Hand-over note after a visit to a builder of unloading lines for food and drink warehouses.

They want a floor-standing six-axis robot arm that takes cartons off pallets a row at a time and sets them on a roller conveyor. It comes complete with its gripper and its stand. Two people a shift do this by hand today. The arm becomes a standard module in their catalogue, at 300 a year. Price matters, but so does uptime: they want a mid-priced machine.

**The load**
- A row weighs up to 110 kg. The tool flange is rated for 165 kg, gripper included, and follows ISO 9409-1-125-6-M10, because they own other tools.
- A row measures 500 to 530 mm between its two outer side faces, up to 560 mm along them, and up to 280 mm high.
- Lids are dusty, and some are open. Side faces are sound.
- The near side face is free. The next row stands 40 mm behind the far one.

**The work**
- Stacks reach 1,600 mm above the floor, with rows up to 2,000 mm from the arm's swing axis.
- Pallets and conveyor may stand anywhere within a 320° sweep.
- A loaded quarter turn takes 2.5 s at most, over two shifts a day.
- Positions repeat within 1 mm.
- If power or air fails, the arm stays where it is and the row stays up.

**The site**
- The stand covers at most 1.75 by 2.3 m. The floors take M16 anchors.
- The whole machine weighs no more than 2,100 kg.
- Supply is 400 V three-phase and air at 6 bar. The customer's own drive cabinet stands beside the arm.
- There is cardboard dust and the odd splash, so IP54.
- The industrial robot safety standard ISO 10218-1 applies.

The designer's answer:

**Reaching the top layer**

I start from the highest, farthest row. The gripper comes down over it from above, so its lower edge must first clear the stack's top at 1,600 mm. That edge hangs 575 mm under the flange, and the flange lies 240 mm from the wrist centre. This puts the wrist centre at 1,600 + 815 = 2,415 mm above the floor.

The shoulder stands 312 mm forward of the swing axis and 680 mm above the base. The lower arm is 1,075 mm. The forearm is 1,280 mm long and set 240 mm above the elbow, so it spans 1,302 mm, and the two together stretch to 2,377 mm.

Bolted straight to the floor, the arm would reach 312 + √(2,377² − 1,735²) = 1,937 mm at that height, short of the 2,000 mm asked. A platform that raises it by 260 mm gives 2,176 mm. It also spreads the anchors over 1,400 by 1,970 mm, where the base's own screws span 570 mm, so the same tilting moment pulls far less on each M16.

**Gripping cartons with bad lids**

Suction is the light solution. Holding three times the row's weight, 3,240 N, at 0.3 bar takes 0.11 m² of sealed lid, and open lids don't seal. The sound faces are the sides, so I squeeze those.

An 80 mm cylinder with a 25 mm rod pulls with 4,536 mm² × 0.6 MPa = 2,720 N. With rubber on card at a friction of 0.6, two faces hold 3,260 N, three times the 1,080 N of the row. The jaws open to 560 mm and close to 480 mm. The grip acts 345 mm below the top plate's middle, a moment of 940 N m. A plain aluminium plate, 590 mm wide and 20 mm thick, would take that at 24 MPa, but it weighs 20 kg. With plain plates the whole gripper would come to 63 kg and overload the flange by 8. Two windows in the top plate and three in the jaws, above their facings, take out 9 kg. Between the cylinder's mount and the far jaw 290 mm of the top plate's width is left, at 49 MPa. Beside the far jaw's window 218 mm is left, and just above the corner angles' lower screws it sees up to 145 MPa, about half the alloy's yield. Every row repeats that, so fatigue at the window and screw holes must be worked out before release, and the window narrowed if need be. The jaws' lower edges spread by an estimated 14 mm, which the stroke takes up: it has 20 mm to spare on the narrowest row. The far jaw is a 10 mm plate with a 3 mm facing, so that it fits between rows.

Friction alone is a poor safeguard in a fast swing. Once the row is lifted, eight tines on the near jaw turn 45 mm under it. Half a row, 540 N, acts 43 mm from their shaft at the carton's edge and asks 23 N m, or 35 if it rests on the middle of the tines. The hook cylinder gives 38.

The far side has no tines, so after an air failure a slow leak from the clamp cylinder would drop the row there. A spring-applied lock on its rod holds at least 3,000 N without air, more than the cylinder's own 2,720. With the jaws shut, 126 mm of rod lie free in front of the cylinder's mount, and the lock takes 110 of them. An OR valve opens it from whichever of the cylinder's two hoses has pressure, so no fifth hose crosses the wrist.

**Carrying the shoulder**

Gripper and cartons, about 164 kg, load the outstretched shoulder with 164 × 9.81 × 2.38 = 3.83 kN m. The arm's own weight brings that to an estimated 10.5. One affordable reducer carries 4.9.

A counterweight 0.5 m behind the shoulder would need 1,350 kg to give 6.6 kN m, which breaks the mass limit. I use three nested springs in a swinging can instead. Their rod is pinned 215 mm from the shoulder, in line with the can's pivot when the arm is upright, so leaning either way draws it out. At 80° forward the springs pull 31 kN on a lever of 212 mm, again 6.6 kN m. The shoulder drive is then left with about 3.9 kN m while the gripper hangs down.

**Motors and reducers**

Swing, shoulder and elbow each have a motor of the same 35 N m type. Shoulder and elbow have 171:1 cycloidal reducers: 35 × 171 × 0.8 = 4.79 kN m. The elbow needs 2.1 kN m for gripper and row, and about 1.4 for wrist and forearm.

The swing reducer is hollow so that the cables pass through its middle. Its motor stands beside the axis and drives through a 20:96 spur pair, 159:1 in all, for 4.4 kN m. Backlash of 0.1 mm at that wheel, divided by the reducer's 33:1, moves the wrist by 0.06 mm. At full reach and 110°/s the loaded arm holds about 5 kJ, an inertia of 2,670 kg m². At rated torque a quarter turn takes 2 × √(1.57 / 1.65) = 2.0 s.

Two motors out at the wrist would add 22 kg at full reach, or 510 N m at the shoulder. All three wrist motors therefore sit behind the forearm and drive concentric shafts through it. With the gripper held out level, the bend axis sees 110 × 9.81 × 0.67 = 723 N m from the cartons and about 230 from the gripper, against 1,070 rated.

**Stopping a runaway swing**

A fixed block with a crushable cup on each side would cut the sweep to about 320°, with no room to slow down. I let the block slide 48 mm either way on a 35 mm bar. The turret's lug pushes it onto whichever cup lies ahead, and the full 360° remains. A cup should fold over 43 mm at about 58 kN. With the slide's friction that absorbs 3.1 kJ, and the motor's brake takes 2.2 kJ from where a travel switch trips. But ISO 10218-1 wants the stop to manage without the brake, and alone it is about 1.9 kJ short: larger cups must be drawn. A folded cup is replaced.

**Iron, plate and gears at 300 a year**

Welded links would need jigs, stress relief and much the same machining. At this volume sand-cast ductile iron is the better buy, and the mass limit allows it. The castings have draft, mostly 2°, and 3 to 4 mm of stock on machined faces, and each reducer's seat and pilot are cut in one set-up. The platform is S235 plate and 6 mm hollow section, with its seat milled after welding. Sheet-metal covers are laser-cut, and folded where they need depth. Spur gears are 16MnCr5, hobbed and case-hardened, with ground bores. Motors, reducers, bevel gears, bearings, rails and cylinders are bought.

**Cables, air and grease**

A 54 mm harness rises through the 76 mm sleeve in the swing axis. It continues at 44 mm up the outside of the lower arm and bows out round the elbow. No motor cable crosses the wrist. Four air hoses and a switch lead do, in one 20 mm sleeve with 600 mm of slack. With this gripper the controller therefore holds the forearm roll to ±90° and the flange to ±180°. O-rings, lip seals and liquid gasket close the grease rooms, and foam gaskets the base's covers.

**Putting it together**

The swing drive is built on the upturned turret, then lowered onto the platform's dowels. Two of the base screws are reached through holes in the turret's deck. Shoulder reducer, lower arm and balancer follow. Four jack screws in the can bear the springs' 17 kN until the rod is pinned. Elbow, forearm, wrist and gripper come next, then the harness, whose fixed clamp comes out through the base's rear window for service.

**Checked against the brief**

- Row of 110 kg within the 165 kg rating: not yet shown, 164 kg with a gripper of about 54 kg. It must be weighed with its hoses, and lightened if over 55.
- Flange rating of 165 kg: met with the tool hanging down, 3.9 kN m at the shoulder against 4.78. At full stretch with the flange level the shoulder needs about 4.9 kN m against 4.78 rated, so the motor can hold that pose, at 29 N m, but not work in it continuously. A question for the buyer: must any of your other tools do so? Then the shoulder needs a larger motor and reducer.
- Flange pattern: met, six M10 on a 125 mm circle.
- Row size: met for 500 to 530 by 560 by 280 mm. The jaws span 480 to 560 mm and are 628 mm wide, with 318 mm of height under the corner angles.
- Gap of 40 mm: not yet shown, 28 mm used with a 530 mm row centred, and 38 once the grip bends the far jaw's lower edge outward by an estimated 10. With 2 mm left, that bending needs a proper calculation, and the jaw more stiffness if it comes out higher. A 500 mm row would need 43 mm if centred, so the controller sets the far jaw 15 mm from the row and leaves the spare room on the free side.
- Reach at the top layer: met, 2,176 mm against 2,000. Sweep: met, 360° against 320°.
- Quarter turn: met by calculation, 2.0 s against 2.5. Life over two shifts a day: to be tested. Uptime: not shown until service intervals are worked out.
- Repeatability of 1 mm: to be tested.
- Power or air failure: the shoulder brake holds 50 × 171 = 8.5 kN m. Check valves in both cylinders trap the air, and the valves keep their position. The far side has no tines and relies on friction, so the rod lock keeps the jaws shut if the trapped air leaks away. To be tested.
- Stand: met, 1.54 by 2.08 m against 1.75 by 2.3, on twelve M16 anchors; their pull-out is to be tested on each floor.
- Mass: met, estimated at 1,850 kg against 2,100.
- 400 V and 6 bar: met, the motors are 400 V types and the grip is reckoned at 6 bar. IP54: to be tested. ISO 10218-1: missed until the swing stop has its larger cups; the rest is to be tested.
- Price: not costed; castings and bought parts need quotes.

Two trade-offs and a miss remain. The balancer springs reach about 800 MPa, so they are shot-peened and preset, and must still be checked for lasting set and fatigue. The stop cup must grow, and then needs a crush test. The spur teeth aren't ground after hardening, which costs some noise.

design.py (build123d, millimetres) builds the pieces and their assembly, and ends with product, the parts list, where each made piece names the folder of its shop programs. Its other words: bodies: what moves as one, the first standing still; joins: how the copies of a body hold; joints: a tree, each at 0 in the pose drawn; stops: copies that meet at the end of a range; loops: pins that close a linkage; couples: gears, screws, belts and cables; followers: pushed along until they touch; springs: their two ends; cables: drawn only; order: each copy with the way it comes from, and how far; show: about six seconds of the product at work; stands: false if it is held, hung or bolted down; mounted: what a wall, door or bench holds; pushed: stays until it is moved on; yearly: how many are made in a year; spec: the ratings, loads, sizes and flows of such a product; drives: what moves each axis; tools: tool points with their payload; tolerances: datums, sizes and fits that matter, by piece. Part 1 of 6:

FILE: design.py
"""Six-axis 165 kg robot with a carton clamp, on its welded platform.

Each link is drawn in a frame of its own: origin on its axis, X forward, Y to the robot's left, Z up, with the arm upright and the forearm level.
"""

import math
from functools import cache
from typing import NamedTuple

from build123d import *


# ---------------------------------------------------------------- skeleton
DECK = 260  # the robot's seat above the floor
SHOULDER_X, SHOULDER_Z = 312, 680
ARM = 1075
FOREARM, FOREARM_Z = 1280, 240
HAND = 240  # wrist centre to the tool flange's face
PLATE_X, CASE_BACK, CASE_FRONT = 170, 195, 315  # forward of J3: the wrist motors' face, and the two faces of their gear case
POSE = {"J1": -1, "J2": -2, "J3": 16, "J4": 0, "J5": 76, "J6": -1}
RANGE = {"J1": (-180, 180), "J2": (-65, 80), "J3": (-190, 80), "J4": (-360, 360), "J5": (-128, 128), "J6": (-360, 360)}

# ---------------------------------------------------------------- shop standards
DRAFT = 2  # degrees, on all sand castings
STOCK = 4  # left on cast faces that are machined
LEAD_IN = 1  # chamfer at the mouth of a seat
FIT = 0.04  # comes off a spigot or shaft that slides into its seat
PRESS, BEARING_PRESS = 0.03, 0.01  # goes onto a pin that is pressed in, and onto the shaft (k5) or off the seat (M6) of a bearing; both together take 0.015 of a C3 bearing's clearance
HUB_PRESS = 0.06  # goes onto a shaft that carries a pressed hub
SEAL_PRESS, LIP = 0.2, 0.3  # a lip seal is so much larger than its seat, and its lip so much smaller than its shaft
SHIM, FLOAT = 0.5, 1  # the middle size of the shims that set a mitre's mesh, and the end play of a bearing that slides
FOAM_T, FOAM_GAP = 5, 3.3  # a gasket on a cast face: as cut, and as squeezed
BACKLASH = 0.05  # off each gear's teeth. They are hobbed to size and not ground after hardening
K_FACTOR = 0.38
TOOLING_HOLE = 9  # by these a casting is screwed to the machine's table
PITCH = {3: 0.5, 4: 0.7, 5: 0.8, 6: 1, 8: 1.25, 10: 1.5, 12: 1.75, 16: 2, 20: 2.5, 24: 3}
CLEARANCE = {3: 3.4, 4: 4.5, 5: 5.5, 6: 6.6, 8: 9, 10: 11, 12: 13.5, 16: 17.5, 20: 22}
HEAD = {3: 5.5, 4: 7, 5: 8.5, 6: 10, 8: 13, 10: 16, 12: 18, 16: 24, 20: 30}  # ISO 4762
SOCKET = {3: 2.5, 4: 3, 5: 4, 6: 5, 8: 6, 10: 8, 12: 10, 16: 14, 20: 17}
WASHERS = {5: (5.3, 10, 1), 6: (6.4, 12, 1.6), 8: (8.4, 16, 1.6), 10: (10.5, 20, 2), 12: (13, 24, 2.5)}  # ISO 7089: bore, outside, thickness
NUTS = {4: (7, 3.2), 6: (10, 5.2), 10: (16, 8.4)}  # ISO 4032: across flats, height
DOWEL_LENGTH = {6: 24, 8: 20, 10: 24, 12: 24, 16: 32}
KEYS = {5: (5, 3, 2.3), 8: (7, 4, 3.3), 10: (8, 5, 3.3)}  # DIN 6885, by width: height, depth in the shaft, depth in the hub
CIRCLIPS = {12: (1, 11.5, 1.1, 3.3), 15: (1, 14.3, 1.1, 3.6), 35: (1.5, 33, 1.6, 5.6), 50: (2, 47, 2.15, 6.9), 55: (2, 52, 2.15, 7.2)}  # DIN 471, by shaft: thickness, groove's diameter and width, height of the lugs
BEARINGS = {"6002": (15, 32, 9), "6007": (35, 62, 14), "6010": (50, 80, 16), "6011": (55, 90, 18), "6818": (90, 115, 13), "6902": (15, 28, 7), "HK1516": (15, 21, 16)}

CUT = Mode.SUBTRACT
UP = (Align.CENTER, Align.CENTER, Align.MIN)
SLOPE = math.tan(math.radians(DRAFT))


# ---------------------------------------------------------------- drawing aids
def facing(way, x=0, y=0, z=0):
    """The plane through a point that looks along "+X", "-Y" and so on. Its own x is the piece's X (Y if it looks along X)."""
    normal = [(way[1] == axis) * (1 if way[0] == "+" else -1) for axis in "XYZ"]
    return Plane((x, y, z), x_dir=(0, 1, 0) if way[1] == "X" else (1, 0, 0), z_dir=normal)


def radial(r, angle, z):
    """The plane that looks outward from Z."""
    return Plane((*polar(r, angle), z), x_dir=(0, 0, 1), z_dir=(*polar(1, angle), 0))


def reverse(plane):
    """The same plane with the same x, looking the other way."""
    return Plane(plane.origin, plane.x_dir, -plane.z_dir)


def under(points):
    """Points of a plane, as its reverse has them."""
    return [(x, -y) for x, y in points]


def spigot(d):
    """What slides into a seat of d. A large one takes more play."""
    return d - max(FIT, d / 2000)


def housing(bearing):
    return BEARINGS[bearing][1] - BEARING_PRESS


def polar(r, angle):
    return r * math.cos(math.radians(angle)), r * math.sin(math.radians(angle))


def ring(pcd, count, start=0):
    return [polar(pcd / 2, start + 360 * k / count) for k in range(count)]


def grid(dx, dy, x=0, y=0):
    return [(x + i * dx / 2, y + j * dy / 2) for i, j in ((1, 1), (-1, 1), (-1, -1), (1, -1))]


def box(x0, x1, y0, y1, r=0):
    return [(x0, y0, r), (x1, y0, r), (x1, y1, r), (x0, y1, r)]


def outline(corners):
    """A face in XY through corners (x, y) or (x, y, radius)."""
    stops = []
    for k, corner in enumerate(corners):
        here, radius = Vector(*corner[:2]), corner[2] if len(corner) > 2 else 0
        back, on = ((Vector(*corners[(k + step) % len(corners)][:2]) - here).normalized() for step in (-1, 1))
        half = math.radians(back.get_angle(on)) / 2
        leg = radius / math.tan(half)
        stops.append((here + back * leg, here + (back + on).normalized() * (radius / math.sin(half) - radius), here + on * leg) if radius else (here,))
    edges = []
    for stop, following in zip(stops, stops[1:] + stops[:1]):
        if len(stop) == 3:
            edges.append(Edge.make_three_point_arc(*stop))
        if (following[0] - stop[-1]).length > 1e-6:
            edges.append(Edge.make_line(stop[-1], following[0]))
    return Face(Wire(edges))


def inset(corners, by):
    """The same corners with every side moved inward."""
    turn = 1 if sum(a[0] * b[1] - a[1] * b[0] for a, b in zip(corners, corners[1:] + corners[:1])) > 0 else -1
    moved = []
    for k, corner in enumerate(corners):
        here = Vector(*corner[:2])
        into, out = (here - Vector(*corners[k - 1][:2])).normalized(), (Vector(*corners[(k + 1) % len(corners)][:2]) - here).normalized()
        shift = Vector(-into.Y - out.Y, into.X + out.X) * (turn * by / (1 + into.dot(out)))
        radius = corner[2] if len(corner) > 2 else 0
        moved.append((here.X + shift.X, here.Y + shift.Y, radius and max(radius - by * math.copysign(1, turn * into.cross(out).Z), 2)))
    return moved


def belted(before, r, after, x=0, y=0):
    """Two corners, and between them those of a belt that runs anticlockwise round a circle about (x, y)."""
    touch = lambda corner, way: math.degrees(math.atan2(corner[1] - y, corner[0] - x) + way * math.acos(r / math.hypot(corner[0] - x, corner[1] - y)))
    first = touch(before, 1)
    quarter = (touch(after, -1) - first) % 360 / 4
    return [before, *((x + u, y + v, r) for k in (1, 3) for u, v in [polar(r / math.cos(math.radians(quarter)), first + k * quarter)]), after]


def turned(profile, plane=Plane.XY, mode=Mode.ADD):
    """Revolves corners (r, z) or (r, z, radius) about the plane's normal."""
    revolve(plane * (Plane.XZ * outline(profile)), Axis(plane.origin, plane.z_dir), mode=mode)


def slab(corners, z0, z1, plane=Plane.XY, mode=Mode.ADD, edge=0):
    """Corners, from z0 to z1 over the plane, with both rims rounded by edge."""
    block = Solid.extrude(Pos(0, 0, z0) * outline(corners), (0, 0, z1 - z0))
    add(plane.location * (block.fillet(edge, block.edges().filter_by(Plane.XY)) if edge else block), mode=mode)


def across(corners, y0, y1, mode=Mode.ADD, edge=0):
    """Corners (x, z), from y0 to y1."""
    slab(corners, -y1, -y0, Plane.XZ, mode, edge)


def drafted(corners, z0, z1, parting, plane=Plane.XY, edge=0, mode=Mode.ADD):
    """A cast block from z0 to z1 that is widest at the parting, with draft to both sides and its rims rounded by edge."""
    widest = min(max(parting, z0), z1)
    block = Solid.make_loft([(Pos(0, 0, z) * outline(inset(corners, abs(z - parting) * SLOPE))).outer_wire() for z in sorted({z0, widest, z1})], ruled=True)
    if edge:
        block = block.fillet(edge, [rim for rim in block.edges().filter_by(Plane.XY) if abs(rim.center().Z - widest) > 1])
    add(plane.location * block, mode=mode)


def crease(body, rim):
    """The angle by which a body's surface turns at one of its edges."""
    return Vector.get_angle(*(face.normal_at(rim @ 0.5) for face in body.faces() if rim in face.edges()))


def sculpted(side, parting, views, edge, wall=0):
    """A cast body from its outlines: the side's (x, z), with draft both ways from the parting's y, and other views (plane, corners). All its edges are rounded. With a wall, it is the core of that body."""
    body = Solid.make_loft([(facing("-Y", y=parting + by) * outline(inset(side, wall + abs(by) * SLOPE))).outer_wire() for by in (-240, 0, 240)], ruled=True)
    for plane, corners in views:
        body = (body & Solid.extrude(plane.offset(-500) * outline(inset(corners, wall)), plane.z_dir * 1500)).solid()
    add(body.fillet(max(edge - wall, 5), [rim for rim in body.edges() if crease(body, rim) > 30]))


def lofted(sections):
    """A smooth body through sections (plane, corners)."""
    add(Solid.make_loft([(plane * outline(corners)).outer_wire() for plane, corners in sections]))


def hub(d, z0, z1, parting, plane=Plane.XY, edge=0, mode=Mode.ADD):
    """A round cast boss, likewise."""
    side = [(d / 2 - abs(z - parting) * SLOPE, z, edge * (z in (z0, z1))) for z in sorted({z0, min(max(parting, z0), z1), z1})]
    turned([(0, z0), *side, (0, z1)], plane, mode)


def rod(d, z0, z1, plane=Plane.XY, at=((0, 0),), mode=Mode.ADD):
    with Locations(*[plane.location * Pos(x, y, min(z0, z1)) for x, y in at]):
        Cylinder(d / 2, abs(z1 - z0), align=UP, mode=mode)


def steps(*rows, bore=0, edge=0.5):
    """The section of a turned piece. Rows are (diameter, from, to); bore is one diameter, or rows of its own. Outer corners are chamfered."""
    inner = bore if isinstance(bore, list) else [(bore, rows[0][1], rows[-1][2])]
    corners = [(d / 2, z) for d, *ends in rows for z in ends] + [(d / 2, z) for d, *ends in inner for z in ends][::-1]
    section = []
    for before, (r, z), after in zip(corners[-1:] + corners, corners, corners[1:] + corners[:1]):
        into, out = Vector(r - before[0], z - before[1]), Vector(after[0] - r, after[1] - z)
        if r and edge and (r > 7 or (r, z) in corners[: 2 * len(rows)]) and into.cross(out).Z > 0 and min(into.length, out.length) > 2.6 * edge:
            section += [(r - into.normalized().X * edge, z - into.normalized().Y * edge), (r + out.normalized().X * edge, z + out.normalized().Y * edge)]
        else:
            section.append((r, z))
    return section


class Seat(NamedTuple):
    """A machined round face or bore of a casting: its floor lies depth under the plane, and all up to clear above the plane is cut away. A fit has a lead-in."""

    plane: Plane
    d: float
    depth: float = 0
    clear: float = STOCK + 2
    fit: bool = False

    def solids(self):
        r = self.d / 2
        mouth = [(r, -LEAD_IN), (r + LEAD_IN, 0), (0, 0)] if self.fit else [(r, self.clear), (0, self.clear)]
        return [self.plane.location * Solid.revolve(Plane.XZ * outline([(0, -self.depth), (r, -self.depth), *mouth]), 360, Axis.Z)]


class Holes(NamedTuple):
    """Holes from a plane, against its normal. How: "drill", "tap", "ream", or "sink" for a counterbore."""

    plane: Plane
    at: list
    d: float
    depth: float
    how: str = "drill"
    blind: bool = False
    pitch: float = 0  # of a fine thread

    def solids(self):
        bore = Solid.make_cylinder(self.d / 2, self.depth)
        return [self.plane.location * Pos(x, y, -self.depth) * bore for x, y in self.at]


CENTRE = [(0, 0)]


def machined(*features):
    add([solid for feature in features for solid in feature.solids()], mode=CUT)


class Bolts(NamedTuple):
    """A set of socket screws. The plane is the joint face and looks toward the heads, which bear grip above it, or on washers that lie there."""

    plane: Plane
    at: list
    m: int
    grip: float
    length: float
    washers: bool = False

    @property
    def head(self):
        return self.grip + (WASHERS[self.m][2] if self.washers else 0)

    @property
    def thread(self):
        return self.length - self.head + 2 * PITCH[self.m]

    def clear(self, over=0):
        return Holes(self.plane.offset(self.grip + over), self.at, CLEARANCE[self.m], self.grip + over)

    def sunk(self, depth):
        return Holes(self.plane.offset(self.grip + depth), self.at, HEAD[self.m] + 2, depth, "sink", True)

    def tapped(self, through=0):
        return Holes(self.plane, self.at, self.m, through or self.thread, "tap", not through)

    def on(self, plane):
        return self._replace(plane=plane)

    def places(self, frame=Location()):
        return [frame * self.plane.location * Pos(x, y, self.head) for x, y in self.at]

    def threads(self):
        ends = [[tuple(self.plane.from_local_coords((x, y, z))) for z in (0, -self.thread)] for x, y in self.at]
        return [{"male": False, "d": self.m, "pitch": PITCH[self.m], "from": a, "to": b} for a, b in ends]


class Dowels(NamedTuple):
    """Dowel pins that stand half in each of two pieces. The plane is the face of the one in which they are tight."""

    plane: Plane
    at: list
    d: int
    diamond: bool = False  # beside a pilot: its free half bears only along y

    @property
    def length(self):
        return DOWEL_LENGTH[self.d]

    def tight(self, through=0):
        return Holes(self.plane, self.at, self.d, through or self.length / 2, "ream", not through)

    def loose(self, through):
        return Holes(reverse(self.plane), under(self.at), self.d + 2 * PRESS, through, "ream")

    def on(self, plane):
        return self._replace(plane=plane)

    def one(self, k):
        """One pin of a pair. The second is a diamond pin, which bears across the line between the two."""
        here, other = (self.plane.from_local_coords(self.at[n]) for n in (k, 1 - k))
        return Dowels(Plane(here, x_dir=other - here, z_dir=self.plane.z_dir), CENTRE, self.d, k == 1)

    def places(self, frame):
        return [frame * self.plane.location * Pos(x, y) for x, y in self.at]


def zero_hole(plane):
    """One of a pair on the two sides of a joint. A gauge with two pins drops into them when the joint stands at zero"""
    return Holes(plane.offset(1), CENTRE, 6, 9, "ream", True)


class Sheet(NamedTuple):
    """A flat blank with holes (d, x, y), right-angle bends (from, to, angle) and windows (corners). What lies to the left of a bend's line folds, on a radius of one thickness."""

    t: float
    corners: list
    holes: list = []
    bends: list = []
    windows: list = []

    def flat(self):
        with BuildSketch() as blank:
            add(outline(self.corners))
            for d, x, y in self.holes:
                with Locations((x, y)):
                    Circle(d / 2, mode=CUT)
            for window in self.windows:
                add(outline(window), mode=CUT)
        return blank.sketch

    def folded(self):
        t, zone = self.t, bend_zone(self.t)
        with BuildPart() as sheet:
            extrude(self.flat(), t, dir=(0, 0, 1))
            for a, b, angle in self.bends:
                line = Vector(*b) - Vector(*a)
                root = Plane(Vector(*a), x_dir=line, z_dir=(0, 0, 1)).location * Pos(0, -zone / 2)
                axis = Axis((0, 0, 2 * t if angle > 0 else -t), (1, 0, 0))
                beyond = Pos(-5 * t, 0, -500) * Solid.make_box(line.length + 10 * t, 1000, 1000)
                leg = sheet.part & root * Pos(0, zone) * beyond
                add(root * beyond, mode=CUT)
                add(root * (Pos(0, -zone) * root.inverse() * leg).rotate(axis, angle))
                add(root * Solid.revolve(Plane.XZ * outline(box(0, line.length, 0, t)), 90, axis if angle > 0 else -axis))
        return sheet.part


def bend_zone(t):
    return math.pi / 2 * (1 + K_FACTOR) * t


def setback(t):
    """From a bend's outer corner to its line in the flat."""
    return 2 * t - bend_zone(t) / 2


def tooth_angle(module, teeth, r, backlash):
    """Half the angle that an involute tooth of 20 degrees takes up at radius r."""
    involute = lambda pressure: math.tan(pressure) - pressure
    base = module * teeth / 2 * math.cos(math.radians(20))
    return (math.pi * module / 2 - backlash) / (module * teeth) + involute(math.radians(20)) - involute(math.acos(min(base / r, 1)))


class Gear(NamedTuple):
    """A spur gear about Z with a tooth on +X: the section of its blank, where its teeth lie, its keyway (bore, key, from, to) and its holes."""

    module: float
    teeth: int
    blank: list
    face: tuple
    keyway: tuple = ()
    holes: tuple = ()

    def cut(self):
        m, z = self.module, self.teeth
        root, tip = m * (z / 2 - 1.25), m * (z / 2 + 1)
        start = max(root, m * z / 2 * math.cos(math.radians(20)))
        radii, edges = (start, 0.55 * start + 0.45 * tip, tip + 0.1), []
        spot = lambda k, side, r: Vector(*polar(r, 360 * k / z + side * math.degrees(tooth_angle(m, z, r, BACKLASH))))
        for k in range(z):
            edges += [Edge.make_three_point_arc(*(spot(k, side, r) for r in radii)) for side in (-1, 1)]
            edges += [Edge.make_line(spot(k, side, root), spot(k, side, start)) for side in (-1, 1) if start > root]
            edges.append(Edge.make_three_point_arc(*(spot(k, side, radii[-1]) for side in (-1, 0, 1))))
            edges.append(Edge.make_three_point_arc(spot(k, 1, root), spot(k + 0.5, 0, root), spot(k + 1, -1, root)))
        extrude(Plane.XY.offset(self.face[0]) * Face(Wire.make_circle(tip + 2), [Wire(edges)]), self.face[1] - self.face[0], dir=(0, 0, 1), mode=CUT)
        if self.keyway:
            keyway(*self.keyway)


def tip_d(module, teeth):
    return module * (teeth + 2)


def meshed(frame, teeth, mate, mate_teeth):
    """A gear's frame, turned about its Z until its teeth fall between those of its mate."""
    bearing = lambda place: math.degrees(math.atan2(*tuple((place * Pos(0, 0, 1)).position)[1::-1]))
    way = -1 if frame.z_axis.direction.dot(mate.z_axis.direction) < -0.5 else 1
    return frame * Rot(0, 0, bearing(frame.inverse() * mate) + (way * bearing(mate.inverse() * frame) * mate_teeth + 180) / teeth)


def keyway(bore, width, z0, z1):
    slab(box(0, bore / 2 + KEYS[width][2], -width / 2, width / 2), z0, z1, mode=CUT)


class Key(NamedTuple):
    """A DIN 6885 key on the +X side of a shaft along Z."""

    shaft: float
    width: int
    length: float
    z: float

    @property
    def floor(self):
        return Plane((self.shaft / 2 - KEYS[self.width][1], 0, self.z), x_dir=(0, 0, 1), z_dir=(1, 0, 0))

    def solid(self, plane=Plane.XY, mode=Mode.ADD):
        slab(box(-self.length / 2, self.length / 2, -self.width / 2, self.width / 2, self.width / 2), 0, KEYS[self.width][0], plane, mode)

    def cut(self):
        self.solid(self.floor, CUT)


def grooved(d, z0, z1, at, way=1):
    """Rows of a shaft with the groove of a circlip that bears at z = at and lies toward way."""
    low, high = sorted((at, at + way * CIRCLIPS[d][2]))
    return (d - FIT / 2, z0, low), (CIRCLIPS[d][1], low, high), (d - FIT / 2, high, z1)


def make_sheet(sheet, holes=()):
    with BuildPart() as piece:
        add(sheet.folded())
        if holes:
            machined(*holes)
    return piece.part


def make_turned(section, holes=(), keys=()):
    with BuildPart() as piece:
        turned(section)
        if holes:
            machined(*holes)
        for key in keys:
            key.cut()
    return piece.part


def make_gear(gear):
    with BuildPart() as piece:
        add(make_turned(gear.blank, gear.holes))
        gear.cut()
    return piece.part


def make_casting(skin, room, seats, holes, faces=()):
    """The raw casting, less its milled faces (plane, corners, height above it), its seats and its holes."""
    with BuildPart() as casting:
        add(skin)
        add(room, mode=CUT)
        for plane, corners, clear in faces:
            slab(corners, 0, clear, plane, CUT)
        machined(*(seat for seat in seats if not seat.fit))
        machined(*(seat for seat in seats if seat.fit))
        machined(*holes)
    return casting.part


# ---------------------------------------------------------------- standard parts
@cache
def make_screw(m, length):
    with BuildPart() as screw:
        turned([(0, -length), (m / 2 - 0.5, -length), (m / 2, 0.5 - length), (m / 2, 0), (HEAD[m] / 2, 0), (HEAD[m] / 2, 0.9 * m), (HEAD[m] / 2 - 0.1 * m, m), (0, m)])
        slab(ring(SOCKET[m] / math.cos(math.pi / 6), 6), 0.45 * m, m, mode=CUT)
    return screw.part


@cache
def make_set_screw(m, length):
    """ISO 4026."""
    with BuildPart() as screw:
        turned([(0, -length), (0.35 * m, -length), (m / 2, 0.15 * m - length), (m / 2, 0), (0, 0)])
        slab(ring(m / 2 / math.cos(math.pi / 6), 6), -m / 2, 0, mode=CUT)
    return screw.part


def hexagon(flats, z0, z1, plane=Plane.XY):
    slab(ring(flats / math.cos(math.pi / 6), 6), z0, z1, plane)


@cache
def make_washer(m):
    bore, d, t = WASHERS[m]
    return make_turned(steps((d, 0, t), bore=bore, edge=0))


@cache
def make_nut(m, flats, high):
    with BuildPart() as nut:
        hexagon(flats, 0, high)
        rod(m, 0, high, mode=CUT)
    return nut.part


@cache
def make_bearing_ring(name, outer):
    """The outer ring carries the balls and cage, which run in the groove of the inner."""
    bore, d, width = BEARINGS[name]
    shoulder, groove, wall, a, b = bore + 0.32 * (d - bore), bore + 0.2 * (d - bore), 0.28 * (d - bore), 0.3 * width, 0.7 * width
    if not outer:
        return make_turned(steps((shoulder, 0, a), (groove, a, b), (shoulder, b, width), bore=bore, edge=0.3))
    balls = [(shoulder + 0.1, 1, a + 0.03), (groove + 0.06, a + 0.03, b - 0.03), (shoulder + 0.1, b - 0.03, width - 1)]
    return make_turned(steps((d, 0, width), bore=[(d - wall, 0, 1), *balls, (d - wall, width - 1, width)], edge=0.3))


def make_needle_bearing():
    bore, d, width = BEARINGS["HK1516"]
    return make_turned(steps((d, 0, width), bore=bore + FIT, edge=0.3))


@cache
def make_circlip(d):
    t, groove, _, lug = CIRCLIPS[d]
    with BuildPart() as clip:
        rod(groove + 2 * lug, 0, t)
        slab(box(-d, 0, -d / 15 - lug, d / 15 + lug), 0, t, mode=Mode.INTERSECT)
        rod(groove + 3 + d / 7, 0, t)
        rod(groove, 0, t, mode=CUT)
        slab(box(-d, 0, -d / 15, d / 15), 0, t, mode=CUT)
    return clip.part


BORE_CLIP, HOUSING_CLIP = (1.2, 29.4, 1.3, 2.9, 4.8, 5.4, 13), (2, 65, 2.15, 5.5, 7.3, 12, 28)  # DIN 472 for bores of 28 and 62: thickness, groove's diameter and width, width of the ring and of its lugs, the gap between these and the span over them


def make_bore_circlip(sizes):
    t, groove, _, band, lug, gap, span = sizes
    with BuildPart() as clip:
        turned(steps((groove, 0, t), bore=groove - 2 * lug, edge=0))
        slab(box(-groove, 0, -span / 2, span / 2), 0, t, mode=Mode.INTERSECT)
        turned(steps((groove, 0, t), bore=groove - 2 * band, edge=0))
        slab(box(-groove, 0, -gap / 2, gap / 2), 0, t, mode=CUT)
    return clip.part


def make_key(key):
    with BuildPart() as piece:
        key.solid()
    return piece.part


@cache
def make_lip_seal(bore, d, width):
    rim = (d + SEAL_PRESS) / 2
    return make_turned([(bore / 2 + 2, 0), (rim, 0), (rim, width), (rim - 2, width), (rim - 2, 2), (bore / 2 + 3, 2), (bore / 2 + 2, width - 1), ((bore - LIP) / 2, width - 2)])


class ORing(NamedTuple):
    """An O-ring about Z, squeezed by a fifth or a sixth. Its groove lies at z round a pilot of that diameter, or else in a face at z that looks along +z."""

    bore: float
    cord: float
    z: float
    pilot: float = 0

    @property
    def middle(self):
        return self.z if self.pilot else self.z - 0.3 * self.cord

    def groove(self):
        r, wide = self.bore / 2, self.cord * 4 / 3
        turned(box(r, self.pilot / 2 + 1, self.z - wide / 2, self.z + wide / 2) if self.pilot else box(r, r + wide, self.z - 0.8 * self.cord, self.z), mode=CUT)


@cache
def make_o_ring(seal):
    with BuildPart() as o_ring:
        Torus((seal.bore + seal.cord) / 2, seal.cord / 2)
    return o_ring.part


@cache
def make_shim(bore, d, t=SHIM):
    return make_turned(steps((d, 0, t), bore=bore + FIT, edge=0))


@cache
def make_pin(d, length):
    """Tight in its reamed hole."""
    return make_turned(steps((d + PRESS, -length / 2, length / 2)))


@cache
def make_diamond_pin(d, length):
    with BuildPart() as pin:
        add(make_pin(d, length))
        for side in (1, -1):
            slab([(side * d / 8, -d / 2), (side * d / 3, 0), (side * d / 8, d / 2), (side * d, d / 2), (side * d, -d / 2)], 0, length / 2, mode=CUT)
    return pin.part


PLUG_THREAD, PLUG_PITCH, PLUG_LENGTH = 10, 1, 6.5  # grease plugs, from under the sealing ring


@cache
def make_grease_plug():
    """DIN 908 M10 x 1 on its copper ring, the two as one"""
    with BuildPart() as plug:
        turned(steps((PLUG_THREAD, -PLUG_LENGTH, 0), (13.5, 0, 1.5), (14, 1.5, 4.5)))
        slab(ring(5 / math.cos(math.pi / 6), 6), -0.5, 4.5, mode=CUT)
    return plug.part


def plug_hole(plane, depth):
    return Holes(plane, CENTRE, PLUG_THREAD, depth, "tap", pitch=PLUG_PITCH)


def plug_port(plane, depth):
    """A spot face on the plane, and the tapped hole under it."""
    return [Holes(plane.offset(8), CENTRE, 18, 8, "sink", True), plug_hole(plane, depth)]


GROMMET_HOLE, GROMMET_BORE, GROMMET_T = 28, 22, 4


@cache
def make_grommet():
    """Its sheet lies from z = 0 up."""
    return make_turned(steps((GROMMET_HOLE + 4, -3, 0), (GROMMET_HOLE, 0, GROMMET_T), (GROMMET_HOLE + 6, GROMMET_T, GROMMET_T + 3), bore=GROMMET_BORE))


# ---------------------------------------------------------------- servo motors: sizes of the 180 and 130 frames
class Motor(NamedTuple):
    """The flange's face is z = 0 and the shaft points to +z. Sockets are (plane, thread) for power and for the encoder."""

    side: float
    pcd: float
    m: int
    flange: float
    pilot: float
    shaft: float
    reach: float
    key: Key
    tap: int
    stator: float
    brake: float
    length: float
    cap: float
    sockets: tuple
    seal: ORing

    @property
    def rib(self):
        return self.side / 8

    def bolts(self, plane, length):
        return Bolts(plane, ring(self.pcd, 4, 45), self.m, self.flange, length)

    def shell(self, less=0):
        a, b = self.side / 2 - 2 - less, self.side * 0.2 - less / 2
        return [(a, -b, 4), (a, b, 4), (b, a, 4), (-b, a, 4), (-a, b, 4), (-a, -b, 4), (-b, -a, 4), (b, -a, 4)]

    def end_screw(self, grip, length):
        return Bolts(Plane.XY.offset(self.reach), [(0, 0)], self.tap, grip, length)


PILOT_HEIGHT, SOCKET_HEIGHT = 4, 14
BIG_MOTOR = Motor(180, 200, 12, 20, 114.3, 35, 79, Key(35, 10, 40, 48), 10, 220, 280, 320, 130, ((facing("+X", 85, 0, -250), 40), (facing("+X", 65, 0, -301), 17)), ORing(122, 3, 0))
SMALL_MOTOR = Motor(130, 145, 8, 14, 110, 24, 55, Key(24, 8, 25, 32), 8, 135, 180, 215, 68, ((facing("-Z", 49, 0, -180), 23), (facing("-Z", -49, 0, -180), 17)), ORing(115, 3, 0))
PLUG_REACH = {17: 40, 40: 70}


@cache
def make_motor_stator(motor):
    half = motor.side / 2
    with BuildPart() as stator:
        slab(box(-half, half, -half, half, 14), -motor.flange, 0)
        slab(motor.shell(), -motor.stator, -motor.flange)
        rod(spigot(motor.pilot), 0, PILOT_HEIGHT)
        motor.seal.groove()
        for z in (motor.flange + 14, motor.stator - 16):  # the joints between end shields and stator pack
            extrude(Plane.XY.offset(-z) * (outline(motor.shell(-1)) - outline(motor.shell(1.5))), 2, dir=(0, 0, 1), mode=CUT)
        for angle in range(0, 360, 90):  # the flutes between the cooling ribs
            for k in (-1, 0, 1):
                slab(box(half - 5, half, (k - 0.22) * motor.rib, (k + 0.22) * motor.rib), 22 - motor.stator, -motor.flange - 18, Plane.XY.rotated((0, 0, angle)), CUT)
        turned(steps((motor.shaft + 0.2, -motor.stator, 20 - motor.stator), (half + 12, 20 - motor.stator, -motor.flange - 16), (motor.shaft + 0.2, -motor.flange - 16, PILOT_HEIGHT), edge=0), mode=CUT)
        machined(motor.bolts(facing("-Z"), 0).clear())
    return stator.part


@cache
def make_motor_rotor(motor):
    a, b = 21 - motor.stator, -motor.flange - 17
    with BuildPart() as rotor:
        turned(steps((10, 12 - motor.length, 8 - motor.brake), (motor.shaft, 8 - motor.brake, a), (motor.side / 2 + 10, a, b), (motor.shaft, b, motor.reach)))
        rod(motor.side * 0.55, -motor.stator - 14, -motor.stator - 8)  # brake disc
        rod(motor.cap * 0.6, 18 - motor.length, 20 - motor.length)  # code disc
        motor.key.solid(motor.key.floor)
        machined(motor.end_screw(0, 0).tapped(2.5 * motor.tap))
    return rotor.part


def socket(plane, thread):
    rod(thread, -3, SOCKET_HEIGHT, plane)


@cache
def make_motor_brake(motor):
    with BuildPart() as brake:
        slab(motor.shell(3), -motor.brake, -motor.stator)
        rod(motor.m - 1, -motor.brake - 4, -motor.brake, at=ring(0.84 * motor.side, 4, 90 / 4))  # the heads of its tie screws
        rod(motor.shaft + 1, -motor.length, 0, mode=CUT)
        rod(motor.side * 0.55 + 2, -motor.stator - 14.3, -motor.stator - 7.7, mode=CUT)
        for plane, thread in motor.sockets:
            if plane.origin.Z >= -motor.brake:
                socket(plane, thread)
    return brake.part


@cache
def make_motor_encoder(motor):
    with BuildPart() as encoder:
        turned([(0, -motor.length), (motor.cap / 2, -motor.length, 8), (motor.cap / 2, -motor.brake), (0, -motor.brake)])
        rod(7, -motor.length - 2.5, -motor.length, at=ring(motor.cap - 24, 4, 45))  # the heads of the cover's screws
        rod(motor.cap * 0.6 + 4, 11 - motor.length, -motor.brake, mode=CUT)
        for plane, thread in motor.sockets:
            if plane.origin.Z < -motor.brake:
                socket(plane, thread)
    return encoder.part


@cache
def make_plug(thread):
    """A keyed circular plug; its ring nut runs onto the socket, whose foot is z = 0."""
    return make_turned(steps((thread + 6, 2, 18), (thread + 2, 18, PLUG_REACH[thread] - 8), (thread * 0.75, PLUG_REACH[thread] - 8, PLUG_REACH[thread]), bore=[(thread, 2, SOCKET_HEIGHT), (0, SOCKET_HEIGHT, PLUG_REACH[thread])]))


SPOUT = (28, 24)  # of an angled plug: above the socket's foot, and out along X


@cache
def make_angled_plug(thread):
    top = SPOUT[0] + thread * 0.6
    with BuildPart() as plug:
        turned(steps((thread + 6, 2, 18), (thread + 2, 18, top), bore=[(thread, 2, SOCKET_HEIGHT), (0, SOCKET_HEIGHT, top)]))
        rod(thread * 0.8, 0, SPOUT[1], facing("+X", z=SPOUT[0]))
    return plug.part


# ---------------------------------------------------------------- cycloidal reducers with their main bearings and lip seals
class Reducer(NamedTuple):
    """The back of the case's flange is z = 0, and the carrier's face looks to +z. Circles are (pitch circle, count, thread)."""

    pilot: float
    rim: float
    back: float
    flange: float
    nose: float
    face: float
    carrier: float
    centre: float
    case_circle: tuple
    carrier_circle: tuple
    dowel: int  # one on each circle, between two screws
    face_seal: tuple = ()  # bore and cord of the O-ring in the face of a carrier that is open to the grease
    through: float = 0  # the grip of screws that pass through the carrier

    @property
    def case_seal(self):
        return ORing(self.pilot - 5, 3, -10, self.pilot)

    @property
    def carrier_seal(self):
        return ORing(*self.face_seal, self.face)

    def case_bolts(self, plane, length, more=0):
        pcd, count, m = self.case_circle
        return Bolts(plane, ring(pcd, count, 180 / count), m, self.flange + more, length)

    def carrier_bolts(self, plane, grip, length):
        pcd, count, m = self.carrier_circle
        return Bolts(plane, ring(pcd, count, 180 / count), m, grip, length)

    def case_dowel(self, bolts):
        return Dowels(bolts.plane, [(self.case_circle[0] / 2, 0)], self.dowel, True)

    def carrier_dowel(self, bolts):
        return Dowels(bolts.plane if self.through else reverse(bolts.plane), [(self.carrier_circle[0] / 2, 0)], self.dowel)

    def input_bearing(self, plane, play=0, mode=Mode.ADD):
        """The ring by which the carrier holds its input."""
        turned(steps((self.centre + 6 + 2 * play, 8 - self.back - play, 18 - self.back + play), bore=self.centre - 3, edge=0), plane, mode)

    def parting(self, play):
        """Between carrier and case: main bearing, ring of pins, main bearing, seal."""
        r, span = self.carrier / 2 + play, self.nose + self.back
        rows = [(0.14, 0), (0.16, 4), (0.3, 4), (0.32, -2), (0.6, -2), (0.62, 4), (0.76, 4), (0.78, 0)]
        return [(r + out * self.carrier / 250, span * part - self.back) for part, out in rows]


RECESS = 4  # a carrier's spigot in the link that it drives
J1_REDUCER = Reducer(400, 490, 22, 25, 98, 108, 340, 161, (446, 16, 16), (270, 12, 16), 16, (200, 3))
J2_REDUCER = J3_REDUCER = Reducer(284, 326, 65, 25, 42, 52, 250, 56, (304, 16, 12), (210, 12, 16), 12)
WRIST_REDUCER = Reducer(150, 200, 45, 20, 42, 50, 132, 69, (182, 12, 8), (106, 6, 12), 8, (122, 2), 87)
J6_REDUCER = Reducer(140, 186, 38, 16, 32, 40, 124, 31, (166, 12, 8), (104, 6, 10), 8, (68, 3))
MOTOR_TO_SEAT = 115  # J2 and J3: from the motor's face to the reducer's
FLANGE_SPIGOT = 60


@cache
def make_reducer_case(unit):
    r, bore, rim = spigot(unit.pilot) / 2, unit.carrier / 2 + 0.1, unit.rim / 2
    with BuildPart() as case:
        outside = [(r - 1, -unit.back), (r, 1 - unit.back), (r, 0), (rim, 0), (rim, unit.flange - 1), (rim - 1, unit.flange), (r, unit.flange), (r, unit.nose - 1), (r - 1, unit.nose)]
        turned([(bore, -unit.back), *outside, (bore, unit.nose), *unit.parting(0.1)[::-1]])
        screws = unit.case_bolts(Plane.XY, 0)
        if unit is J1_REDUCER:  # its screws' heads lie in the scallops of a collar
            turned([(r - 1, unit.flange), (rim - 11, unit.flange), (rim - 19, unit.flange + 32, 3), (r - 1, unit.flange + 32)])
            rod(32, unit.flange, unit.flange + 32, at=screws.at, mode=CUT)
        machined(screws.clear(), unit.case_dowel(screws).loose(unit.flange))
        unit.case_seal.groove()
    return case.part


@cache
def make_reducer_carrier(unit):
    r, m = spigot(unit.carrier) / 2, unit.carrier_circle[2]
    screws = unit.carrier_bolts(Plane.XY.offset(unit.face), 0, 2 * m)
    through = unit.carrier_bolts(facing("-Z", z=unit.face), unit.through, 0)
    with BuildPart() as carrier:
        turned([(unit.centre / 2, -unit.back), (r, -unit.back), *unit.parting(-FIT / 2), (r, unit.face - 0.5), (r - 0.5, unit.face), (unit.centre / 2, unit.face)])
        machined(*([through.clear(), through.sunk(unit.back + unit.face - unit.through)] if unit.through else [screws.tapped()]))
        rod(unit.dowel + 2 * PRESS, unit.face - DOWEL_LENGTH[unit.dowel] / 2 - 1, unit.face, at=unit.carrier_dowel(screws).at, mode=CUT)
        if unit.face_seal:
            unit.input_bearing(Plane.XY, 0.05, CUT)
            unit.carrier_seal.groove()
        else:
            rod(unit.centre + 2, unit.face - 10, unit.face)  # shuts the grease room
        if unit is J6_REDUCER:
            rod(FLANGE_SPIGOT, unit.face - RECESS - 1, unit.face, mode=CUT)
    return carrier.part


INPUT_FROM, INPUT_GRIP = 24, 34  # the input gears of J2 and J3, in the motor's frame


@cache
def make_input_gear():
    seat, tip = BIG_MOTOR.reach, BIG_MOTOR.reach + INPUT_GRIP
    with BuildPart() as gear:
        turned(steps((54, INPUT_FROM, seat + 10), (30, seat + 10, tip), bore=[(BIG_MOTOR.shaft + FIT, INPUT_FROM, seat), (CLEARANCE[BIG_MOTOR.tap], seat, tip)]))
        keyway(BIG_MOTOR.shaft, BIG_MOTOR.key.width, INPUT_FROM, seat)
    return gear.part


# ---------------------------------------------------------------- platform: a weldment of plate and tube
DECK_PLATE = (1060, 1240, 32)
DECK_STOCK = 2  # the robot's seat is milled so deep into it once the platform is welded
DECK_UNDER = DECK + DECK_STOCK - DECK_PLATE[2]
TUBE, TUBE_LOW, TUBE_WALL, TUBE_CORNER = 100, 80, 6, 12
LEG_X, LEG_Y = 410, 550
FOOT_T, FOOT_W, FOOT_L, FOOT_X, FOOT_Y = 20, 430, 560, 340, 480  # FOOT_X, FOOT_Y: its inner corner, 20 beyond the leg both ways
BEAM_Z = DECK_UNDER - TUBE / 2
LEG = BEAM_Z - TUBE / 2 - FOOT_T
OUTRIGGER, SIDE_OUTRIGGER, SIDE_OUTRIGGER_Y = 400, 265, 665
CAP_T = 6
ANCHORS = [(165, 505), (360, 505), (360, 290)]  # from the foot's inner corner
ANCHOR = 16
FOOT_HEIGHT = 30  # of the base
BASE_BOLTS = Bolts(Plane.XY, grid(500, 570) + grid(570, 500), 20, FOOT_HEIGHT, 55)
BASE_DOWELS = Dowels(Plane.XY, [(200, -315), (-200, 315)], 16)
DECK_SHEET = Sheet(DECK_PLATE[2], box(-DECK_PLATE[0] / 2, DECK_PLATE[0] / 2, -DECK_PLATE[1] / 2, DECK_PLATE[1] / 2, 15))
FOOT_SHEET = Sheet(FOOT_T, box(0, FOOT_W, 0, FOOT_L, 15), [(22, x, y) for x, y in ANCHORS])
CAP_SHEET = Sheet(CAP_T, box(3 - TUBE / 2, TUBE / 2 - 3, 3 - TUBE_LOW / 2, TUBE_LOW / 2 - 3, TUBE_CORNER - 3))
BEAM_CAP_SHEET = Sheet(CAP_T, box(3 - TUBE / 2, TUBE / 2 - 3, 3 - TUBE / 2, TUBE / 2 - 3, TUBE_CORNER - 3))
TUBES = {"cross beam": (TUBE, 2 * LEG_X + TUBE), "side beam": (TUBE, 2 * LEG_Y - TUBE), "leg": (TUBE, LEG), "outrigger": (TUBE_LOW, OUTRIGGER), "side outrigger": (TUBE_LOW, SIDE_OUTRIGGER)}  # height, length
VENT = 6  # lets the air out of a tube that is welded shut
DECK_FACE = Plane.XY.offset(DECK - DECK_UNDER)
DECK_SEAT = (DECK_FACE, box(-355, 405, -355, 355, 12), DECK_STOCK)
DECK_EYES = Holes(Plane.XY.offset(DECK_SHEET.t), grid(DECK_PLATE[0] - 70, DECK_PLATE[1] - 70), 16, DECK_SHEET.t, "tap")  # for lifting eyes
DECK_HOLES = [BASE_BOLTS.on(DECK_FACE).tapped(DECK - DECK_UNDER), BASE_DOWELS.on(DECK_FACE).tight(DECK - DECK_UNDER)]


def tube_holes(name):
    return [Holes(facing("+X", TUBE / 2, 0, TUBES[name][1] / 2), CENTRE, VENT, TUBE_WALL)]


@cache
def make_tube(name):
    high, length = TUBES[name]
    section = box(-TUBE / 2, TUBE / 2, -high / 2, high / 2, TUBE_CORNER)
    with BuildPart() as tube:
        slab(section, 0, length)
        slab(inset(section, TUBE_WALL), 0, length, mode=CUT)
        machined(*tube_holes(name))
    return tube.part


@cache
def make_anchor():
    with BuildPart() as anchor:
        turned(steps((ANCHOR, -FOOT_T, 0), (36, 0, 3), (ANCHOR, 3, 55)))
        hexagon(24, 3, 17)
    return anchor.part


def make_deck_plate():
    plane, corners, stock = DECK_SEAT
    with BuildPart() as deck:
        add(DECK_SHEET.folded())
        slab(corners, 0, stock, plane, CUT)
        machined(DECK_EYES, *DECK_HOLES)
    return deck.part


def make_foot_plate():
    return make_sheet(FOOT_SHEET)


def make_tube_cap():
    return make_sheet(CAP_SHEET)


def make_beam_cap():
    return make_sheet(BEAM_CAP_SHEET)


# ---------------------------------------------------------------- base and J1
BASE_FOOT = [(345, 345, 50), (190, 345, 60), (150, 332, 60), (-150, 332, 60), (-190, 345, 60), (-345, 345, 50), (-345, -345, 50), (-190, -345, 60), (-150, -332, 60), (150, -332, 60), (190, -345, 60), (345, -345, 50), (345, -190, 60), (332, -150, 60), (332, 150, 60), (345, 190, 60)]
J1_SEAT = 313  # between the reducer's flange and the turret
BASE_FLOOR = J1_SEAT - J1_REDUCER.face
BASE_UNDER = 172  # the floor's underside
BASE_TOP = 248
BASE_BACK, BASE_SIDE = -395, 338  # the faces of its three windows
TRUNK_HALF, TRUNK_TOP = 184, 280  # the cable trunk behind it
SIDE_WINDOW, BACK_WINDOW = box(-80, 80, 32, 105, 15), box(-135, 135, 45, 250, 20)
EYES = grid(600, 600)
EYE_BOLT = 20
SLEEVE_D, SLEEVE_BORE, SLEEVE_FLANGE, SLEEVE_TOP = 96, 76, 10, 414
J1_CARRIER = J1_REDUCER.carrier_bolts(facing("-Z", z=BASE_FLOOR), BASE_FLOOR - BASE_UNDER, 60)
J1_CASE = J1_REDUCER.case_bolts(facing("-Z", z=J1_SEAT), 45)
SLEEVE_BOLTS = Bolts(facing("-Z", z=BASE_UNDER), ring(120, 4, 45), 8, SLEEVE_FLANGE, 25)
BASE_COVER = Sheet(3, box(-106, 106, -62, 62, 4), [(CLEARANCE[6], x, y) for x, y in grid(190, 100)])
COVER_GASKET = BASE_COVER._replace(t=FOAM_T, windows=[box(-82, 82, -40, 40, 15)])
BASE_COVER_AT = [facing("+Y", 0, BASE_SIDE, 66), facing("-Y", 0, -BASE_SIDE, 66)]
BASE_COVER_BOLTS = Bolts(Plane.XY, [hole[1:] for hole in BASE_COVER.holes], 6, BASE_COVER.t + FOAM_GAP, 16)
BOX_DEPTH, BOX_T, BOX_HALF, BOX_Z = 80, 2, (170, 127), 148
STANDOFFS = Bolts(facing("-X", BASE_BACK, 0, BOX_Z), grid(304, 200), 6, 0, 10)
TRACK = TRUNK_TOP - 2  # the milled top of the trunk
SWITCH_R, SWITCH_ANGLE = 328, 155
SWITCH_AT, SWITCH_THREAD, SWITCH_ENDS = facing("+Z", *polar(SWITCH_R, SWITCH_ANGLE), TRACK), 18, (-13, 67)  # M18 x 1; its lead goes straight down into the trunk
J1_DRAIN = facing("-Z", 0, J1_REDUCER.centre / 2 - 1, BASE_UNDER)  # reached through the left window
CUP_DRAIN = Holes(facing("+X", 228, 0, BASE_FLOOR + RECESS + 4.5), CENTRE, 8, 26)  # lets water out of the cup round the reducer
HARNESS, BASE_HARNESS = 44, 54  # along the arm, and in the base, where it holds J1's and J2's leads as well
CLAMP_BOLTS = Bolts(Plane.XY, [(-38, 0), (38, 0)], 8, 66, 80)
SHORT_CLAMP_BOLTS = CLAMP_BOLTS._replace(length=75)
# The harness's fixed end. Its clamp is shut on a hanger outside the base, and the hanger is screwed to a rib through the back window
BASE_CLAMP = facing("-Z", -202, 0, 81).rotated((0, 0, 90))
BASE_RIB, BASE_RIB_Z = (-219, -185), 99
HANGER_LEG, HANGER_T, HANGER_LONG, HANGER_SCREW = 50, 8, 96, 32
HANGER_AT = facing("-Y", BASE_RIB[0] - HANGER_T, 0, BASE_CLAMP.origin.Z)
HANGER_BOLTS = Bolts(facing("-X", BASE_RIB[0], 0, HANGER_AT.origin.Z + HANGER_SCREW), [(-30, 0), (30, 0)], 8, HANGER_T, 20)
HANGER_HOLES = [
    Holes(facing("-X"), [(HANGER_SCREW, y) for y, _ in HANGER_BOLTS.at], CLEARANCE[HANGER_BOLTS.m], HANGER_T),
    Holes(facing("-Y", BASE_CLAMP.origin.X - HANGER_AT.origin.X), [(0, y) for y, _ in CLAMP_BOLTS.at], CLAMP_BOLTS.m, HANGER_T, "tap"),
]
LUG_T, LOCK_WASHER_T = 1, 0.7
EARTH_BOLT = Bolts(facing("-Z", BASE_CLAMP.origin.X, 70, BASE_RIB_Z), CENTRE, 6, LUG_T + LOCK_WASHER_T, 12)  # on a bare spot face of that rib
# J1's stop. A lug under the turret pushes a slide along a bar, from whichever side it comes and wherever the slide stands, onto a steel cup 2 degrees past the range
# At full reach and speed the loaded arm has 5 kJ. The cup folds up over 43 mm at 58 kN, which with the slide's friction takes 3.1 kJ; the brake takes 2.2 from where the switch trips.
# The lug stays 38 deep behind the slide throughout. The motor alone, 36 kN, leaves the cup whole; a folded one is replaced.
STOP_X, STOP_Z, STOP_BAR_D = -345, 311, 35
SLIDE, SLIDE_REACH, SLIDE_TRAVEL = (106, 65, 40), 20, 48  # its middle lies SLIDE_REACH nearer to J1 than the bar, and its underside rides 0.5 over the track
SLIDE_BUSH = (STOP_BAR_D, 39, SLIDE[2])
SLIDE_BLOCK = (SLIDE, 6, [Holes(Plane.XY.offset(SLIDE[2]), [(-SLIDE_REACH, 0)], SLIDE_BUSH[1], SLIDE[2], "ream")])
CUP_D, CUP_WALL, CUP_LONG, CUP_FLOOR, CUP_GROOVE = 55, 2.5, 66, 6, (8, 12)  # the first fold starts at the groove
STOP_CUP = steps((CUP_D, 0, CUP_GROOVE[0]), (CUP_D - 2, *CUP_GROOVE), (CUP_D, CUP_GROOVE[1], CUP_LONG), bore=[(CUP_D - 2 * CUP_WALL, 0, CUP_LONG - CUP_FLOOR), (STOP_BAR_D + 0.2, CUP_LONG - CUP_FLOOR, CUP_LONG)])
CUSHION = Sheet(6, box(-CUP_D / 2, CUP_D / 2, -CUP_D / 2, CUP_D / 2, CUP_D / 2), [(STOP_BAR_D + 1, 0, 0)])  # behind each cup, for the flick of the slide in daily work
CUP_Y = SLIDE_TRAVEL + SLIDE[2] / 2
STOP_EAR_Y, STOP_EAR_X, STOP_EAR_TOP = (CUP_Y + CUP_LONG + CUSHION.t, 173), (STOP_X - 40, STOP_X + 31), STOP_Z + 34
STOP_BAR_BOLT = Bolts(facing("+Z", STOP_X, -155, STOP_Z + STOP_BAR_D / 2), CENTRE, 10, 14.5, 30)
STOP_BAR = steps((STOP_BAR_D - FIT, 2 - STOP_EAR_Y[1], STOP_EAR_Y[1] - 2), edge=1)

STOP_BAR_HOLES = [STOP_BAR_BOLT.on(facing("+Y", 0, STOP_BAR_D / 2, -STOP_BAR_BOLT.plane.origin.Y)).tapped(STOP_BAR_D)]
ZERO_ANGLE = 75  # of J1's zero holes
BASE_FACES = [(facing("-Z"), box(-412, 350, -350, 350, 12), STOCK), (Plane.XY.offset(TRACK), box(BASE_BACK - 10, -268, -STOP_EAR_Y[0], STOP_EAR_Y[0], 12), STOP_EAR_TOP + 1 - TRACK)]
BASE_SEATS = [
    Seat(facing("-Z", z=BASE_UNDER), 320),
    Seat(Plane.XY.offset(BASE_FLOOR + RECESS), J1_REDUCER.pilot + 10, clear=10),  # out past the turning case, which clears it by 6
    Seat(Plane.XY.offset(BASE_FLOOR + RECESS), J1_REDUCER.carrier, RECESS, fit=True),
    Seat(Plane.XY.offset(BASE_FLOOR), SLEEVE_D, 34, fit=True),
    Seat(SWITCH_AT, 32),
    Seat(EARTH_BOLT.plane, 44),
    *(Seat(facing("+Z", x, y, FOOT_HEIGHT), 44, clear=30) for x, y in BASE_BOLTS.at + EYES),
]
BASE_HOLES = [
    BASE_BOLTS.clear(),
    Holes(Plane.XY.offset(FOOT_HEIGHT), EYES, EYE_BOLT, FOOT_HEIGHT, "tap"),
    BASE_DOWELS.loose(FOOT_HEIGHT + STOCK),
    J1_CARRIER.clear(),
    J1_REDUCER.carrier_dowel(J1_CARRIER).tight(),
    SLEEVE_BOLTS.tapped(),
    Holes(SWITCH_AT, CENTRE, SWITCH_THREAD, 46, "tap", pitch=1),
    HANGER_BOLTS.tapped(),
    Holes(facing("+Y", STOP_X, STOP_EAR_Y[1], STOP_Z), CENTRE, STOP_BAR_D, 2 * STOP_EAR_Y[1]),
    STOP_BAR_BOLT.clear()._replace(depth=STOP_BAR_BOLT.grip + 2),
    STOP_BAR_BOLT.sunk(STOCK),
    CUP_DRAIN,
    zero_hole(radial(236, ZERO_ANGLE, 198)),
    plug_hole(J1_DRAIN, BASE_FLOOR + RECESS + STOCK - BASE_UNDER),
    STANDOFFS.tapped(),
    EARTH_BOLT.tapped(),
    *(BASE_COVER_BOLTS.on(plane).tapped() for plane in BASE_COVER_AT),
]


@cache
def base_skin():
    with BuildPart() as skin:
        drafted(BASE_FOOT, -STOCK, FOOT_HEIGHT + 3, -STOCK)
        turned([(0, 0), (329, 0), (327, 36), (236, 158, 110), (224, 200, 180), (222, BASE_TOP, 3), (0, BASE_TOP)])
        drafted(box(-116, 116, -BASE_SIDE - 7, BASE_SIDE + 7, 8), -STOCK, 134, -STOCK, edge=0)
        drafted(box(BASE_BACK - 20, -170, -TRUNK_HALF, TRUNK_HALF, 18), -STOCK, TRUNK_TOP, -STOCK)
        turned([(0, BASE_TOP + 1), (0, 400), (330, 400), (262, TRUNK_TOP), (225, 215), (222.5, 215), (221, BASE_TOP + 1)], mode=CUT)  # the slope under the turret's bolts
        drafted(box(212, 238, -20, 20, 6), 130, 212, 130, Plane.XY.rotated((0, 0, ZERO_ANGLE)), edge=2)
        for side in (1, -1):
            drafted(box(*STOP_EAR_X, *sorted((side * (STOP_EAR_Y[0] - STOCK - 1), side * STOP_EAR_Y[1])), 8), TRACK, STOP_EAR_TOP, TRACK, edge=4)
        turned([(0, BASE_FLOOR + RECESS + STOCK), (206, BASE_FLOOR + RECESS + STOCK, 4), (209, BASE_TOP + 2), (0, BASE_TOP + 2)], mode=CUT)
    return skin.part


@cache
def base_room():
    with BuildPart() as room:
        slab(box(-150, 150, -10, 250, 20), BASE_BACK + 22, -190, Plane.YZ)
        turned([(0, 150), (240, 150), (248, 205), (276, 255), (0, 255)], mode=CUT)  # the cup's wall
        turned([(0, -10), (290, -10), (290, 45, 20), (212, 150), (200, BASE_UNDER - STOCK, 10), (44, BASE_UNDER - STOCK), (44, 230), (0, 230)])
        across(SIDE_WINDOW, -BASE_SIDE - 1, BASE_SIDE + 1)
        slab(BACK_WINDOW, BASE_BACK - 1, BASE_BACK + 23, Plane.YZ)
        slab(box(-135, 135, 45, 160, 20), -280, -100, Plane.YZ)
        for side in (1, -1):
            across(box(-120, 120, -10, 140), *sorted((side * BASE_SIDE, side * (BASE_SIDE + 12))))
        slab(box(-TRUNK_HALF - 4, TRUNK_HALF + 4, -10, TRUNK_TOP + 4), BASE_BACK - 24, BASE_BACK, Plane.YZ)
        slab(box(*BASE_RIB, -56, 86, 8), BASE_RIB_Z - 3, BASE_UNDER, mode=CUT)
    return room.part


def make_base():
    return make_casting(base_skin(), base_room(), BASE_SEATS, BASE_HOLES, BASE_FACES)


@cache
def make_eye_bolt():
    """DIN 580 M20."""
    with BuildPart() as eye:
        turned([(0, -28), (EYE_BOLT / 2, -28), (EYE_BOLT / 2, 0), (20, 0), (20, 6), (14, 15), (0, 15)])
        with Locations(Location((0, 0, 36), (90, 0, 0))):
            Torus(28, 8)
    return eye.part


SOCKETS = {"Panel socket": (-90, 48), "Wrist power socket": (0, 48), "Signal socket": (90, 48)}  # bulkhead housings of size 24 B, each coded differently
SOCKET_FLANGE, SOCKET_CUTOUT, SOCKET_HOLES, SOCKET_BACK = (43, 140, 4), (35, 108), grid(32, 130), 24
SOCKET_BOLTS = Bolts(facing("-Z", z=BOX_T), under([(x + u, y + v) for x, y in SOCKETS.values() for u, v in SOCKET_HOLES]), 4, BOX_T + SOCKET_FLANGE[2], 12)
EARTH_STUD = Bolts(SOCKET_BOLTS.plane, under([(122, -60)]), 6, BOX_T, 16)  # bonds the box, on a spot that is masked from the coat
AIR_INLET, AIR_INLET_HOLE = (70, -60), 16
BOARD = (110, 70, 1.6)
BOARD_AT, BOARD_POST, BOARD_PLUG = (-45, -60), 12, (0, 27)
BOARD_HOLES = grid(100, 60)
CELLS, CELL_PEGS, CELL_PEG = [(-26, -12), (-26, 12)], [(2.8, 6), (49.2, -6)], 2.6  # two AA holders: their plus pins, and their pegs from there
BOX_RIM = BOX_DEPTH - FOAM_GAP


def box_sheet():
    """Face, top and bottom in one. The two sides are welded on with tight seams."""
    x, y = BOX_HALF[0] - BOX_T, BOX_HALF[1] - setback(BOX_T)
    edge, (w, h) = y + BOX_RIM - setback(BOX_T), SOCKET_CUTOUT
    holes = [(CLEARANCE[6], *at) for at in STANDOFFS.at + under(EARTH_STUD.at)] + [(CLEARANCE[4], *at) for at in under(SOCKET_BOLTS.at)] + [(AIR_INLET_HOLE + 0.5, *AIR_INLET)]
    holes += [(CLEARANCE[3], BOARD_AT[0] + u, BOARD_AT[1] + v) for u, v in BOARD_HOLES]
    return Sheet(BOX_T, box(-x, x, -edge, edge), holes, [((-x, y), (x, y), 90), ((x, -y), (-x, -y), 90)], [box(u - w / 2, u + w / 2, v - h / 2, v + h / 2, 1) for u, v in SOCKETS.values()])


CONNECTOR_BOX = box_sheet()
BOX_SIDE = Sheet(BOX_T, [(-BOX_HALF[1], 0, 2 * BOX_T), (BOX_HALF[1], 0, 2 * BOX_T), (BOX_HALF[1], BOX_RIM), (-BOX_HALF[1], BOX_RIM)])
BOX_OUTLINE = box(-BOX_HALF[0], BOX_HALF[0], -BOX_HALF[1], BOX_HALF[1])
BOX_GASKET = Sheet(FOAM_T, inset(BOX_OUTLINE, -4), windows=[inset(BOX_OUTLINE, 8)])
BOX_AT = facing("+X", BASE_BACK - BOX_DEPTH, 0, BOX_Z)
HOOD_T, HOOD_LONG, HOOD_NOSE, HOOD_LIP = 2, 205, 160, 32
BOX_BOLTS = Bolts(facing("-Z", z=BOX_T), STANDOFFS.at, 6, BOX_T + HOOD_T, 14)
BOARD_BOLTS = Bolts(Plane.XY.offset(BOX_T + BOARD_POST), [(BOARD_AT[0] + x, BOARD_AT[1] + y) for x, y in BOARD_HOLES], 3, BOARD[2], 5)
POST_BOLTS = Bolts(facing("-Z", z=BOX_T), [(x, -y) for x, y in BOARD_BOLTS.at], 3, BOX_T, 5)
